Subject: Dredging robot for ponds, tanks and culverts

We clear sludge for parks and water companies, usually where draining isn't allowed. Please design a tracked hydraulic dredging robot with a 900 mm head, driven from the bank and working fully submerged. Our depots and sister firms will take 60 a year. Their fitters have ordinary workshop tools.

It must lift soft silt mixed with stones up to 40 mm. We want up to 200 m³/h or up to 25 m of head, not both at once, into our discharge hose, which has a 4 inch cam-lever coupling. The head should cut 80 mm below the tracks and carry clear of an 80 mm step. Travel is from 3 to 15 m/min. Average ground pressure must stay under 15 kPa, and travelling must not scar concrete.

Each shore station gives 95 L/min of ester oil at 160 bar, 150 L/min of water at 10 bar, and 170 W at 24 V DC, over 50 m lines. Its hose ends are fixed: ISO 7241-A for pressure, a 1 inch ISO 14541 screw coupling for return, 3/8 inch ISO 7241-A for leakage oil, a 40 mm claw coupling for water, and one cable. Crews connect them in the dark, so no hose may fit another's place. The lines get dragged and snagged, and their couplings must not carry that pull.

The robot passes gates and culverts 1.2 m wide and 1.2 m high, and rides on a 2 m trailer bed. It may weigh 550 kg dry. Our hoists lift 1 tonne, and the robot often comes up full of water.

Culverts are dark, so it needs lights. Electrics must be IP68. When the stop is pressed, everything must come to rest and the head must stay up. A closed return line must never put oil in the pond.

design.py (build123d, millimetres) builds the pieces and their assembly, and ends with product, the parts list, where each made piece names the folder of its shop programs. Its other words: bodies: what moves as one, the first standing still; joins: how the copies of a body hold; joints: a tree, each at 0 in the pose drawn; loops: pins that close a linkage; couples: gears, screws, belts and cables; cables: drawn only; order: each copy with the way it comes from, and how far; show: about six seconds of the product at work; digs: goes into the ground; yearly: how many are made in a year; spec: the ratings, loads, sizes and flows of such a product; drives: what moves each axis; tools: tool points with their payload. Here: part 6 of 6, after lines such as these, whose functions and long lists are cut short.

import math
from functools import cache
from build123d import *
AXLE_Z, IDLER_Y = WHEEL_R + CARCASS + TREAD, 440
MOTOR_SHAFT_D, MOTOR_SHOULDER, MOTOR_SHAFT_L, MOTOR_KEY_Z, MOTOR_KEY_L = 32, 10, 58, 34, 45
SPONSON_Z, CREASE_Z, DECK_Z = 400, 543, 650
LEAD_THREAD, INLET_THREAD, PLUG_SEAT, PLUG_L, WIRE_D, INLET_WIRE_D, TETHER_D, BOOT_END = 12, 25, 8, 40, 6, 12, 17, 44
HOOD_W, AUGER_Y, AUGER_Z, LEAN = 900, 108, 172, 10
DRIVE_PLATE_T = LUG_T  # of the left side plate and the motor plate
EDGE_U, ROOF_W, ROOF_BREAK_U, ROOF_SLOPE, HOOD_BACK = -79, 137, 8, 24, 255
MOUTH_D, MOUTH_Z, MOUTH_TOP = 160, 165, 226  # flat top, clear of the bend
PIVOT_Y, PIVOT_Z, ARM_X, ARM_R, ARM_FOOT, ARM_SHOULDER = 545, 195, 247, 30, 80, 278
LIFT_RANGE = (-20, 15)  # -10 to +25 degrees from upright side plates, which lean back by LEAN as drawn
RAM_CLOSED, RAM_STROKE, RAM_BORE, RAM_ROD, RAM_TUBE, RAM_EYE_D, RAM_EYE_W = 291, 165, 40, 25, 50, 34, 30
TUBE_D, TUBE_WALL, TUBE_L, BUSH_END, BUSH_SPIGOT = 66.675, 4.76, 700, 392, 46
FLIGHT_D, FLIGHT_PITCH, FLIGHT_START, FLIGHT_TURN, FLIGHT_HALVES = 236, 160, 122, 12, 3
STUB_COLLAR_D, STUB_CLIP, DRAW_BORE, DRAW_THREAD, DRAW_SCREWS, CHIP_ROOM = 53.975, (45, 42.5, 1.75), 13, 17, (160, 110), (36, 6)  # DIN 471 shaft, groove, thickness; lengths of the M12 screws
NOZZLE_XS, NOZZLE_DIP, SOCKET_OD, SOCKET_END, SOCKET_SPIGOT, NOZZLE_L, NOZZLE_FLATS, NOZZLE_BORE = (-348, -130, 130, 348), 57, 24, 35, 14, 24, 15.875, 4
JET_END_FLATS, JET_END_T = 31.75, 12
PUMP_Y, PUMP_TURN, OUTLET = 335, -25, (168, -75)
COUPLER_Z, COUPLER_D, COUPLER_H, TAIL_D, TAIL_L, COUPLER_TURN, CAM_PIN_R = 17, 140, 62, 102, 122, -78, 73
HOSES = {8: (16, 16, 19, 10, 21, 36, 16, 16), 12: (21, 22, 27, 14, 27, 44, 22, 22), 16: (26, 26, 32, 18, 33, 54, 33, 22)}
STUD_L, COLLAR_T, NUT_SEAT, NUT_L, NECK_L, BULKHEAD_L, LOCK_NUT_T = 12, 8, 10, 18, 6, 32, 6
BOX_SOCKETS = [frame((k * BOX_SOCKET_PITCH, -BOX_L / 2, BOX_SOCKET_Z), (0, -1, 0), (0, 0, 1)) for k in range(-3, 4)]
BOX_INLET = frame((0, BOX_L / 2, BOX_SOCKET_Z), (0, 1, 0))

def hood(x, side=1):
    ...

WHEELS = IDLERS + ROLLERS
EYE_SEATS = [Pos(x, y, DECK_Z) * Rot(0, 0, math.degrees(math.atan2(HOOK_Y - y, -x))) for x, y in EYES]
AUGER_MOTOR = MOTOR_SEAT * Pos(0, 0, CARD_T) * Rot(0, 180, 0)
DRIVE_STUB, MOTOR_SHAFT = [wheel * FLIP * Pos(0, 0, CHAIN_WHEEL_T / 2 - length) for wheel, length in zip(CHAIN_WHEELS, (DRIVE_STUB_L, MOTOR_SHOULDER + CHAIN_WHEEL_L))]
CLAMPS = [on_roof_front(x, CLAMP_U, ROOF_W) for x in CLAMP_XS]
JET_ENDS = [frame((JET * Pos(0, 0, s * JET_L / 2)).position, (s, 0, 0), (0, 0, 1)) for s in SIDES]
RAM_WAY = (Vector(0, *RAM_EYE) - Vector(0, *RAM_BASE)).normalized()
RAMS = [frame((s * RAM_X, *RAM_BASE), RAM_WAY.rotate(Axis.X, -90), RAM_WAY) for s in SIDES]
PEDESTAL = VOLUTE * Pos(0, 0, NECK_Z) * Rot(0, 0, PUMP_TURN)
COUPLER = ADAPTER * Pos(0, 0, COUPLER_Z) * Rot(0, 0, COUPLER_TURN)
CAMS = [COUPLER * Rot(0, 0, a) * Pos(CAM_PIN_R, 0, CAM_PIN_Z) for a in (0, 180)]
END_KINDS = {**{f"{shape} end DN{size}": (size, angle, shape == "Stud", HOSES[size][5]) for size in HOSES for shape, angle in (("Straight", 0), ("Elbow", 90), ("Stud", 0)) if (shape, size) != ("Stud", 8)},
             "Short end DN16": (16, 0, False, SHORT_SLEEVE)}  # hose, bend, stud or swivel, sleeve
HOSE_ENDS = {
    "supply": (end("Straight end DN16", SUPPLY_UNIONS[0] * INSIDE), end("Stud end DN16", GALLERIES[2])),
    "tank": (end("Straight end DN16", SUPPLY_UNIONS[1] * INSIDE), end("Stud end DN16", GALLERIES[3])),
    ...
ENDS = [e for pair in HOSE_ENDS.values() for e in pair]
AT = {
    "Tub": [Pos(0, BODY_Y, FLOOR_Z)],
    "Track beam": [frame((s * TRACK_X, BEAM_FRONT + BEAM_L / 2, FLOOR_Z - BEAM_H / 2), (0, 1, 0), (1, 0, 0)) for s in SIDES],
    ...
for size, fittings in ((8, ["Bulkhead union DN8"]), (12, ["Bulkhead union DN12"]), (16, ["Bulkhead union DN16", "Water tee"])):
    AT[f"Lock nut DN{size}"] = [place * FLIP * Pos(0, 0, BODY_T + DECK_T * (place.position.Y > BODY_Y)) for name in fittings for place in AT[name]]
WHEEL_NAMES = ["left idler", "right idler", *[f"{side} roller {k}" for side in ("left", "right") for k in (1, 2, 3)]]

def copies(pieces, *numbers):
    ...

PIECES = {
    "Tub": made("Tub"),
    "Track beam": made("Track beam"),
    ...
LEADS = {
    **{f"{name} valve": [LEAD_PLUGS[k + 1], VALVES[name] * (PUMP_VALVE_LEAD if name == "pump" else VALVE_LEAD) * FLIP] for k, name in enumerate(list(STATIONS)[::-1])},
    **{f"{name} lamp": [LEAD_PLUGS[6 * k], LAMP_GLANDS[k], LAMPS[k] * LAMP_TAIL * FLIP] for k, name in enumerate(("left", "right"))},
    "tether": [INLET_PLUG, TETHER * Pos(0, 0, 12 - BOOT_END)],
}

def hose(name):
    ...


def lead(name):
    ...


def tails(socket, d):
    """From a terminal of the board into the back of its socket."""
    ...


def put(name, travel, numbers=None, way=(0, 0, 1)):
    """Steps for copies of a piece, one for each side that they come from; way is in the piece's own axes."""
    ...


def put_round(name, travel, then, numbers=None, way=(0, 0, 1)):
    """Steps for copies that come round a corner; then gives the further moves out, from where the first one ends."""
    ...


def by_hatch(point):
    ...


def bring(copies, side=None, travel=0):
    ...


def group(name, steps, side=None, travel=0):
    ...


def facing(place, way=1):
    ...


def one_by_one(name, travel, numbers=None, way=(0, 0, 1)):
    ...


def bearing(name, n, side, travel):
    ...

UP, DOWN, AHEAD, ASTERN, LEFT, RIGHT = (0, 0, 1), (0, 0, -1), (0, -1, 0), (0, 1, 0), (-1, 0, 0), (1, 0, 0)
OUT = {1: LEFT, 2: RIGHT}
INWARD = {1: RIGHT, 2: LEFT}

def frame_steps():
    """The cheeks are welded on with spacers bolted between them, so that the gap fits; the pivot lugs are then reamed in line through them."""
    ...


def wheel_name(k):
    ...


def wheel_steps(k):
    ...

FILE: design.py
def running_gear_steps():
    def clear_of_stays(point):
        return [Vector(0, 0, 20), Vector(0, 200, 0)] if point.Z > AXLE_Z + 1 else [Vector(0, 0, -200)]

    steps = put("Grommet", 10, way=DOWN)
    for k in range(1, 9):
        steps += wheel_steps(k) + ([step for name in ("slider", "washer", "bolt") for step in put(f"Idler {name}", 27, (2 * k - 1, 2 * k))] if k <= 2 else put("Roller bolt", 32, (2 * k - 5, 2 * k - 4)))
    for n in (1, 3, 2, 4):
        steps += group(f"jack {n}", bring(f"Jack screw-{n}") + put("Jack nut", 65, [n], DOWN), ASTERN, 52)
    for n in (1, 2):
        steps += bring(f"Travel motor-{n}, Travel motor shaft-{n}", INWARD[n], 62) + put_round("Travel motor bolt", 47, clear_of_stays, range(4 * n - 3, 4 * n + 1))
        steps += put("Travel motor nut", 20, range(4 * n - 3, 4 * n + 1)) + put("Motor key", 10, [n]) + put("Sprocket hub", 52, [n]) + put("Sprocket ring", 25, [n]) + put("End washer", 10, [n])
        steps += put("Lock washer", 10, (*range(6 * n - 5, 6 * n + 1), 12 + n)) + put("End bolt", 27, [n]) + put("Sprocket bolt", 37, range(6 * n - 5, 6 * n + 1))
    return steps + [{"put": [f"Rubber track-{n}"], "in_place": "wound"} for n in (1, 2)]  # each is endless, and is levered on with its idler backed off


def end_number(end_):
    return [next(n for n, p in enumerate(AT[end_[0]], 1) if p is end_[1])]


def hose_steps(*hoses):
    """Screws on both ends of these hoses."""
    return [step for hose in hoses for e in HOSE_ENDS[hose] for step in put(e[0], 14, end_number(e))]


def body_steps():
    steps = put("Drain flap", 10) + put("Flap strip", 10) + put("Flap bolt", 22) + put_round("Flap nut", 14, by_hatch)
    steps += put("Tether socket", BOOT_END + 2) + put_round("Tether nut", BOOT_END, by_hatch) + put("Cable gland", 10) + put_round("Gland nut", 8, by_hatch)
    steps += put_round("Water tee", BULKHEAD_L + 2, by_hatch) + put("Lock nut DN16", 30, [5])
    for size in HOSES:
        steps += put(f"Bulkhead union DN{size}", BULKHEAD_L + 2) + put_round(f"Lock nut DN{size}", 30, by_hatch, range(1, len(AT[f"Bulkhead union DN{size}"]) + 1))
    steps += put("Quick coupler", 12) + put("Return coupler", 12) + put("Drain coupler", 12) + put("Water coupler", 12) + put("Return tee", 12) + put_round("Long union DN8", 80, by_hatch, range(1, 5))
    steps += put("Lamp bracket", 10) + put("Bracket bolt", 18) + put_round("Bracket nut", 12, by_hatch) + put("Eye bolt", 32)
    steps += put("Tether clamp", 10, [1]) + put("Tether clamp", 10, [2], DOWN) + put("Tether clamp cap", 10) + put("Tether clamp bolt", 47) + put("Shackle", 45, way=DOWN) + put("Shackle pin", 52)
    inner = [pair for name, pair in HOSE_ENDS.items() if "inside" in name or name in ("supply", "tank")]
    on_manifold = [e for pair in inner for e in pair if "Straight" not in e[0] and e[1].position.Z > SPONSON_Z]
    for e in [e for pair in inner[::-1] for e in pair if not any(e is other for other in on_manifold)]:
        steps += put_round(e[0], 14 if "Straight" in e[0] else 70, by_hatch, end_number(e))
    valves = bring("Manifold-1") + put("Port plug", 16) + put("Port union DN16", 14, (3, 4)) + put("Port union DN12", 14, (3, 4)) + put("Port union DN8", 14, range(1, 5)) + put("Long union DN8", 14, (5, 6))
    valves += [step for e in on_manifold for step in put(e[0], 14, end_number(e))] + [step for name in ("Relief", "Holding", "Work", "Lift", "Travel", "Pump") for step in put(f"{name} valve", 10)]
    steps += group("valves", valves + put("Valve screw", 52) + put("Stack screw", 92) + put("Pump valve screw", 82), UP, 250) + put("Manifold screw", 92)
    box = bring("Junction box-1") + put("Box socket", 10) + put("Inlet socket", 10) + put("Driver board", 55) + put("Board screw", 55) + put("Box lid", 10) + put("Box lid screw", 18)
    steps += group("electrics", box, UP, 110) + put("Box screw", 12)
    for n in (1, 2):
        steps += bring(", ".join(f"Lamp {part}-{n}" for part in ("housing", "module", "mask", "gasket", "glass")), AHEAD, 60) + put("Lamp bolt", 14, (2 * n - 1, 2 * n))
    return steps + put_round("Lead plug", 12, by_hatch) + put_round("Inlet plug", 12, lambda p: [Vector(0, 0, -70), Vector(160, 0, 0), Vector(0, 0, 70), Vector(0, -160, 0), Vector(0, 0, 150)])


def hood_steps():
    weld = bring("Hood shell-1") + bring("Left side plate-1", LEFT, 20) + bring("Right side plate-1", RIGHT, 20) + bring("Suction chute-1", ASTERN, 20) + bring("Suction cheek-1", LEFT, 20) + bring("Suction cheek-2", RIGHT, 20)
    weld += put("Pump seat", 20) + bring("Arm-1, Arm-2", ASTERN, 20) + put("Lug pad", 10) + put("Rod lug", 30, way=(0, 1, 0)) + put("Clamp foot", 15) + bring("Cover block-1, Cover block-2, Cover block-3, Cover block-4", LEFT, 20)
    weld += put("Cover post", 10) + [{"put": copies("Trough liner"), "path": [(0, -20, -20), (0, -260, 0)]}]
    steps = weld + bring("Pivot bush-1", LEFT, 25) + bring("Pivot bush-2", RIGHT, 25) + put("Edge strip", 10) + put("Strip bolt", 27) + put("Strip nut", 12)
    for n in (1, 2):
        housing = bring(f"Bearing housing-{n}") + put("Auger seal", 52, [n], DOWN) + put("Grease nipple", 8, [10 + n]) + put("Housing gasket", 12, [n], DOWN)
        steps += group(f"housing {n}", housing, INWARD[n], 12) + put("Housing bolt", 72, range(4 * n - 3, 4 * n + 1))
    auger = bring("Auger tube-1") + put("Auger bush", BUSH_SPIGOT + 3) + put("Paddle", 20, way=(1, 0, 0)) + one_by_one("Left flight", 60, way=(0, -1, 0)) + one_by_one("Right flight", 60, way=(0, 1, 0))
    steps += group("auger", auger, AHEAD, 260)
    for n, stub in enumerate(("Drive stub", "Idle stub"), 1):  # each bearing is pressed on from the auger's end; the hexagon passes clear through the seal, whose lips never touch the stub
        steps += group(f"stub {n}", bring(f"{stub}-1") + bearing("Auger", n, INWARD[n], 125) + put("Stub circlip", 100, [n]), OUT[n], 130) + put(f"{stub} screw", DRAW_SCREWS[n - 1] + 36)
    steps += put("Auger circlip", 56, way=DOWN) + put("Housing gasket", 20, [3]) + put("Bearing cap", 20) + put("Housing nut", 18)
    jets = bring("Jet pipe-1") + put("Jet end", 12) + put("Nozzle socket", 8) + put("Nozzle", 18)
    return steps + put("Clamp half", 10, (1, 2)) + group("jet bar", jets, facing(CLAMPS[0]), 30) + put("Clamp half", 20, (3, 4), DOWN) + put("Clamp cap", 10) + put("Clamp bolt", 57)


def chain_drive_steps():
    """The case is packed with grease through the housing's nipple, until it shows at a loosened cover screw."""
    def clear_of_motor(point):
        return [Vector(0, math.copysign(100, point.Y - AUGER_MOTOR.position.Y), 40), Vector(0, 0, 200)]

    drive = bring("Motor plate-1") + put("Motor gasket", 10) + bring("Auger motor-1, Auger motor shaft-1", RIGHT, 62) + put_round("Auger motor bolt", 32, lambda p: [(p - AUGER_MOTOR.position).project_to_plane(Plane.YZ) * 2])
    steps = put("Plate gasket", 10) + [{"group": "auger drive", "steps": drive}, {"put": ["@auger drive"], "path": [(MOTOR_SHAFT_L - DRIVE_PLATE_T, 0, 0), (0, 0, 200)]}]
    steps += put_round("Plate washer", 30, clear_of_motor) + put_round("Plate bolt", 30, clear_of_motor) + put("Motor key", 10, [3])
    for n, wheel in enumerate(("Stub wheel-1", "Chain wheel-1"), 1):
        steps += group(f"chain wheel {n}", bring(wheel) + put("Wheel set screw", 18, [n]), LEFT, 78)
    steps += [{"put": ["Chain-1"], "in_place": "wound"}]  # laid round both wheels, and closed by a connecting link that isn't drawn
    steps += bring("Cover gasket-1", LEFT, 62) + group("cover", bring("Cover band-1") + bring("Cover face-1", LEFT, 10), LEFT, 62)
    return steps + put("Post bolt seal", 10) + put("Post bolt", 18) + put("Cover screw seal", 10) + put("Cover screw", 14) + put("Port union DN12", 14, (1, 2))


def pump_steps():
    def clear_of_pump(point):
        return [Vector(point.X, point.Y - PUMP_Y) * 2]

    rotor = bring("Pump shaft-1") + bearing("Thrust", 2, DOWN, 130) + bearing("Thrust", 1, DOWN, 113) + bearing("Top", 1, UP, 40)
    steps = bring("Pedestal-1") + put("Loop pin", 34) + put("Lifting loop", 25, [1], (0, -1, 0)) + put("Lifting loop", 25, [2], (0, 1, 0))
    steps += bring("Seal seat-1", DOWN, 28) + group("rotor", rotor, UP, 245) + put("Top circlip", 32) + put("Oil plug ring", 10) + put("Oil plug", 14) + bring("Seal head-1", DOWN, 74) + put("Pump key", 10, [1])
    steps += put("Spigot ring", 70, way=DOWN) + bring("Volute-1", DOWN, 75) + put_round("Pedestal screw", 32, clear_of_pump) + bring("Impeller-1", DOWN, 110) + put("End washer", 75, [3]) + put("Lock washer", 75, [15]) + put("End bolt", 90, [3])
    steps += put("Flange ring", 10) + group("pump motor", bring("Pump motor-1, Pump motor shaft-1") + put("Side plug", 18) + put("Pump key", 10, [2]), UP, 56) + put_round("Pump motor screw", 32, clear_of_pump)
    steps += put("Port union DN16", 14, (1, 2)) + put("Port union DN8", 14, [5]) + put("Drain elbow", 14) + put("Check valve", 12) + put("Outlet adapter", 10) + put("Outlet screw", 82)
    steps += group("coupler", bring("Coupler-1") + put("Coupler gasket", 60, way=DOWN), UP, 56)
    for n in (1, 2):
        steps += bring(f"Cam lever-{n}, Pull ring-{n}", tuple(Plane(CAMS[n - 1]).x_dir), 30) + put("Cam pin", 32, [n])
    return steps


def order():
    """Screws in tapped holes get thread-locking compound, unless they have a lock washer or nut. The pedestal is filled with oil to its plug."""
    on_wall, on_motor = [put(e[0], 14, end_number(e)) for e in HOSE_ENDS["leak"]]
    steps = frame_steps() + running_gear_steps() + body_steps() + on_wall + group("hood", hood_steps(), AHEAD, 300) + put("Pivot pin", 45) + put("Keeper", 10, way=(0, -1, 0)) + put("Keeper bolt", 14) + put("Grease nipple", 8, (1, 2))
    for n in (1, 2):
        steps += bring(", ".join(copies("Ram barrel, Ram gland, Ram pipe, Ram rod", n)), facing(RAMS[0]), 45) + put("Base pin bolt", 82, [n]) + put_round("Eye pin bolt", 92, (0, 100, 200), [n]) + put("Pin nut", 36, (n, n + 2))
    steps += chain_drive_steps() + put("Wear plate", 10) + put("Wear plate screw", 32) + put("Wear plate ring", 14) + group("pump", pump_steps(), UP, 30) + put("Foot screw", 24)
    at_tee, at_motor = HOSE_ENDS["pump drain"]
    steps += put_round(at_tee[0], 14, lambda p: [Vector(0, -40, 0), Vector(0, 0, 300)], end_number(at_tee)) + put(at_motor[0], 14, end_number(at_motor)) + on_motor
    steps += hose_steps("left water", "right water", "pump feed", "pump return", "auger a", "auger b") + bring("Tee-1, Tee-2", AHEAD, 30) + hose_steps("lower", "raise", "left lower", "left raise", "right lower", "right raise")
    return steps + put("Banjo bolt", 28) + put("Lid gasket", 10) + group("lid", bring("Lid-1") + put("Lid handle", 10), UP, 75) + put("Lid bolt", 14)


def bodies():
    def ends(body):
        return [f"{kind}-{n}" for kind in (*END_KINDS, "Banjo end") for n, e in enumerate([e for e in ENDS if e[0] == kind], 1) if e[2] == body]

    found = {"chassis": ["Tub-1"]}
    for k in range(1, 9):
        found[WHEEL_NAMES[k - 1]] = [wheel_name(k), f"Grease nipple-{k + 2}", *copies("Wheel bearing outer, Wheel circlip, Wheel seal", 2 * k - 1, 2 * k)]
    for n, side in enumerate(("left", "right"), 1):
        found[f"{side} sprocket"] = copies("Travel motor shaft, Motor key, Sprocket hub, Sprocket ring, End washer, End bolt", n) + copies("Sprocket bolt, Lock washer", *range(6 * n - 5, 6 * n + 1)) + copies("Lock washer", 12 + n)
        found[f"{side} barrel"] = copies("Ram barrel, Ram gland, Ram pipe", n) + copies("Banjo bolt", 2 * n - 1, 2 * n) + ends(f"{side} barrel")
        found[f"{side} rod"] = copies("Ram rod", n)
    found["auger"] = copies("Auger tube, Auger bush, Left flight, Right flight, Paddle, Drive stub, Idle stub, Drive stub screw, Idle stub screw, Auger bearing inner, Stub circlip, Stub wheel") + copies("Wheel set screw", 1)
    found["auger motor"] = ["Auger motor shaft-1", "Motor key-3", "Chain wheel-1", "Wheel set screw-2"]
    found["impeller"] = copies("Pump shaft, Thrust bearing inner, Top bearing inner, Seal head, Pump key, Impeller, Pump motor shaft") + copies("End washer, End bolt", 3) + copies("Lock washer", 15)
    names, moving = list(AT), {c for members in found.values() for c in members}
    head_pieces = names[names.index("Hood shell"):names.index("Tee") + 1] + ["Eye pin bolt"]
    # The tees hang on their hoses and only drift with the hood
    found["hood"] = [c for c in copies(", ".join(head_pieces)) if c not in moving] + copies("Port union DN12, Port union DN16", 1, 2) + copies("Port union DN8", 5) + copies("Grease nipple", 11, 12) + copies("Pin nut", 3, 4) + ends("hood")
    return found


def joins():
    weld = [("Tub-1", c) for c in copies("Cross member, Motor stay, Left body side, Right body side, Body front, Body back")] + [("Deck-1", c) for c in copies("Left body side, Right body side, Body front, Body back, Eye pad")]  # MIG throughout
    weld += [("Body front-1", c) for c in copies("Ram lug, Left body side, Right body side")] + [("Body back-1", c) for c in copies("Rail, Tail guard, Left body side, Right body side")] + [("Cross member-1", c) for c in copies("Pivot lug")]
    weld += [(c, side) for c in copies("Shelf bar") for side in copies("Left body side, Right body side")] + [("Water stub-1", "Left body side-1"), ("Water stub-2", "Right body side-1")]
    weld += list(zip(copies("Box stand"), copies("Left body side, Right body side"))) + [("Lid-1", c) for c in copies("Lid handle")] + list(zip(copies("Ram pipe"), copies("Ram barrel")))
    weld += list(zip(copies("Jack block"), ("Outer cheek-1", "Inner cheek-1", "Inner cheek-2", "Outer cheek-2"))) + [("Tail guard-1", "Guard bar-1")] + list(zip(copies("Lifting loop"), copies("Loop pin")))
    for n in (1, 2):
        weld += [(f"Inner cheek-{n}", c) for c in (*copies("Cross member, Motor stay"), f"Track beam-{n}")] + [(f"Outer cheek-{n}", f"Track beam-{n}"), (f"Suction cheek-{n}", "Suction chute-1"), (f"Suction cheek-{n}", "Pump seat-1")]
    weld += [("Hood shell-1", c) for c in copies("Left side plate, Right side plate, Trough liner, Arm, Lug pad, Suction chute, Suction cheek, Pump seat, Clamp foot")] + [("Suction chute-1", "Pump seat-1")] + [("Left side plate-1", c) for c in copies("Cover block, Cover post")]
    weld += [(f"Lug pad-{n}", c) for n in (1, 2) for c in (f"Arm-{n}", *copies("Rod lug", 2 * n - 1, 2 * n))]
    weld += [("Auger tube-1", c) for c in copies("Auger bush, Left flight, Right flight, Paddle")] + [("Jet pipe-1", c) for c in copies("Jet end, Nozzle socket")] + [("Cover band-1", "Cover face-1")]
    weld += [(f"{side} flight-{n}", f"{side} flight-{n + 1}") for side in ("Left", "Right") for n in range(1, FLIGHT_HALVES)]
    press = [("Seal seat-1", "Pedestal-1"), ("Seal head-1", "Pump shaft-1"), ("Top bearing inner-1", "Pump shaft-1"), ("Top bearing outer-1", "Pedestal-1")]
    press += [(c, wheel_name((e + 1) // 2)) for e in range(1, 17) for c in copies("Wheel bearing outer, Wheel seal", e)]
    for n, stub in enumerate(("Drive stub-1", "Idle stub-1"), 1):
        press += [(c, f"Bearing housing-{n}") for c in (f"Auger bearing outer-{n}", f"Auger seal-{n}")] + [(f"Auger bearing inner-{n}", stub), (f"Pivot bush-{n}", f"Arm-{n}")]
        press += [(f"Thrust bearing inner-{n}", "Pump shaft-1"), (f"Thrust bearing outer-{n}", "Pedestal-1"), (f"Cam pin-{n}", "Coupler-1")]
    other = [[c, "Pedestal-1", "linked"] for c in copies("Loop pin")] + [[c, "Tail guard-1", "linked"] for c in copies("Shackle pin")] + [[c, "Jet pipe-1", "clamp"] for c in copies("Clamp half")]
    return [[a, b, "weld"] for a, b in weld] + [[a, b, "press"] for a, b in press] + other


def hinge(name, on, moves, place, **more):
    return {"name": name, "type": "hinge", "on": on, "moves": moves, "at": tuple(place.position), "axis": RIGHT, **more}


JOINTS = [
    *[hinge(f"{side} drive", "chassis", f"{side} sprocket", place) for side, place in zip(("left", "right"), AT["Sprocket ring"])],
    *[hinge(name, "chassis", name, place) for name, place in zip(WHEEL_NAMES, WHEELS)],
    hinge("lift", "chassis", "hood", Pos(0, PIVOT_Y, PIVOT_Z), axis=LEFT, range=LIFT_RANGE),
    *[hinge(f"{side} ram swing", "chassis", f"{side} barrel", ram) for side, ram in zip(("left", "right"), RAMS)],
    *[{"name": f"{side} ram", "type": "slide", "on": f"{side} barrel", "moves": f"{side} rod", "at": tuple(ram.position + RAM_WAY * (RAM_CLOSED - 40)), "axis": tuple(RAM_WAY)} for side, ram in zip(("left", "right"), RAMS)],
    hinge("auger", "hood", "auger", hood(0)),
    hinge("auger motor", "hood", "auger motor", MOTOR_SHAFT),
    hinge("impeller", "hood", "impeller", PEDESTAL, axis=UP),
]

# Ester oil, HEES 32, at 160 bar and 95 L/min comes from the 30 kW shore station through the tail's couplers, no two of which are alike, and five proportional valves meter it:
#   pump motor, 30 cm3, 71 L/min: pump valve, pump feed; its return goes to the tank gallery. It sees 135 bar, after 7 in the supply hose, 13 on board and 5 in the tank line
#   auger motor, 315 cm3, 20 L/min at 100 bar: work valve and cross-port relief, auger a and b
#   travel motors, 315 cm3, 1.5 L/min each while dredging and 7 at most: their valves' closed centres hold the robot; track 1 to 4
#   cylinders, 7 L/min: lift valve and counterbalance valve; raise and lower, through a tee each
#   Pump, work and lift valves rest with their ports open to tank, so that the pump runs down freely and the counterbalance valve shuts.
#   The 1 1/4 inch return hose to the shore holds the tank gallery at 5 bar, and at 8 on a start at 5 C. It is rated, like all on the tank side, for the full 160: if it is shut, the motors only stall. No oil has a way overboard while the leakage line is coupled.
#   The pump motor's case, which bears 10 bar, has a line of its own to the shore tank: leak, leak inside, drain coupler, and 50 m of DN12 hose, in which 2 L/min drop 0.7 bar, and 3.6 at 5 C.
#   The check valve keeps the return's pressure out of the case, and lets the case into the return, by the pump drain, if its own line is left uncoupled.
# One rail: 24 V DC, fused at 15 A, from the shore cabinet through the tether socket to the driver board. The 50 m tether's two 6 mm2 cores drop 1.8 V at 6.2 A, so about 22 V reaches the valves.
#   The board switches nine coils (1.25 A each, four at once at most) and both lamps (9 W each) on ten signal cores, which the shore controller pulses. It locks the lift while the tracks drive.
#   The stop buttons on cabinet and remote cut the rail and the station's contactor, so that every valve springs to its rest. No sensors are on board.
CABLES = [*[hose(name) for name in HOSE_ENDS], *[lead(name) for name in LEADS], *[tails(socket, WIRE_D) for socket in BOX_SOCKETS], tails(BOX_INLET, INLET_WIRE_D)]

product = {
    "name": "Tracked hydraulic dredging robot, 900 mm head",
    "yearly": 60,
    "pieces": PIECES,
    "bodies": bodies(),
    "joins": joins(),
    "joints": JOINTS,
    "loops": [{"between": [f"{side} rod", "hood"], "at": tuple(place.position), "axis": RIGHT} for side, place in zip(("left", "right"), AT["Ram rod"])],
    # Tracks and chain are drawn standing, though they run with their wheels; the tracks also turn the rollers
    "couples": [{"follows": "auger", "drive": "auger motor", "between": ["Stub wheel-1", "Chain wheel-1"], "belt": "Chain-1"},
                *[{"follows": f"{side} idler", "drive": f"{side} drive", "between": [f"Idler-{n}", f"Sprocket ring-{n}"], "belt": f"Rubber track-{n}"} for n, side in enumerate(("left", "right"), 1)]],
    "drives": [*[{"joint": f"{side} drive", "by": [f"Travel motor-{n}", f"Travel motor shaft-{n}"], "rated": 500, "peak": 680, "speed": 120} for n, side in enumerate(("left", "right"), 1)],
               {"joint": "lift", "by": ["Ram barrel-1", "Ram rod-1"], "rated": 5200, "peak": 6000, "speed": 9},
               {"joint": "auger motor", "by": ["Auger motor-1", "Auger motor shaft-1"], "rated": 340, "peak": 425, "speed": 360},
               {"joint": "impeller", "by": ["Pump motor-1", "Pump motor shaft-1"], "rated": 60, "peak": 66, "speed": 13800}],
    "tools": [{"on": "Hood shell-1", "at": (0, AUGER_Y, AUGER_Z), "payload_kg": 30}],
    "digs": copies("Hood shell, Left side plate, Right side plate, Edge strip, Arm, Suction chute, Suction cheek, Trough liner, Cover band, Cover face, Cover gasket, Bearing housing, Bearing cap, Auger tube, Left flight, Right flight, Paddle"),
    "cables": CABLES,
    "order": order(),
    "show": [{"move": {"lift": 14}, "seconds": 1}, {"light": True, "seconds": 0.3},
             {"move": {"lift": 0, "auger motor": 360, "impeller": 1080}, "seconds": 1.5},
             {"move": {"left drive": 200, "right drive": 200, "auger motor": 1440, "impeller": 4320}, "seconds": 3, "steady": True},
             {"move": {"lift": 8}, "seconds": 0.7}],
    # IP68 holds for junction box, plugs, valves and lamps; the body round them floods
    "spec": {"grams": 482000, "size": [1650, 1060, None], "volts": 24, "watts": 170, "ip": 68,
             "loads": [{"in": "Manifold-1", "bar": 160}, {"in": "Jet pipe-1", "bar": 10},  # oil and jet water
                       *[{"in": copy, "bar": 2.5} for copy in copies("Volute, Pump seat, Outlet adapter")],  # 25 m of head
                       *[{"on": f"Eye bolt-{n}", "newtons": 3600, "way": tuple((Plane(EYE_SEATS[n - 1]).x_dir + UP).normalized())} for n in (1, 2)],  # hoisted full of water, 715 kg, on legs at 45 degrees
                       {"on": "Shackle-1", "newtons": 3000, "way": ASTERN}],  # the tracks' whole pull on the grip of the shore lines
             "flows": [{"of": "water", "bar": 2.5, "in": (0, HOOD_BACK + 10, MOUTH_Z), "out": tuple((COUPLER * Pos(0, 0, COUPLER_H + TAIL_L - 10)).position), "bore": 40},
                       {"of": "water", "bar": 10, "in": tuple((JET_ENDS[0] * Pos(0, 0, JET_END_T)).position), "out": tuple((AT["Nozzle"][0] * Pos(0, 0, NOZZLE_L - 3)).position), "bore": 3.5}]},
}
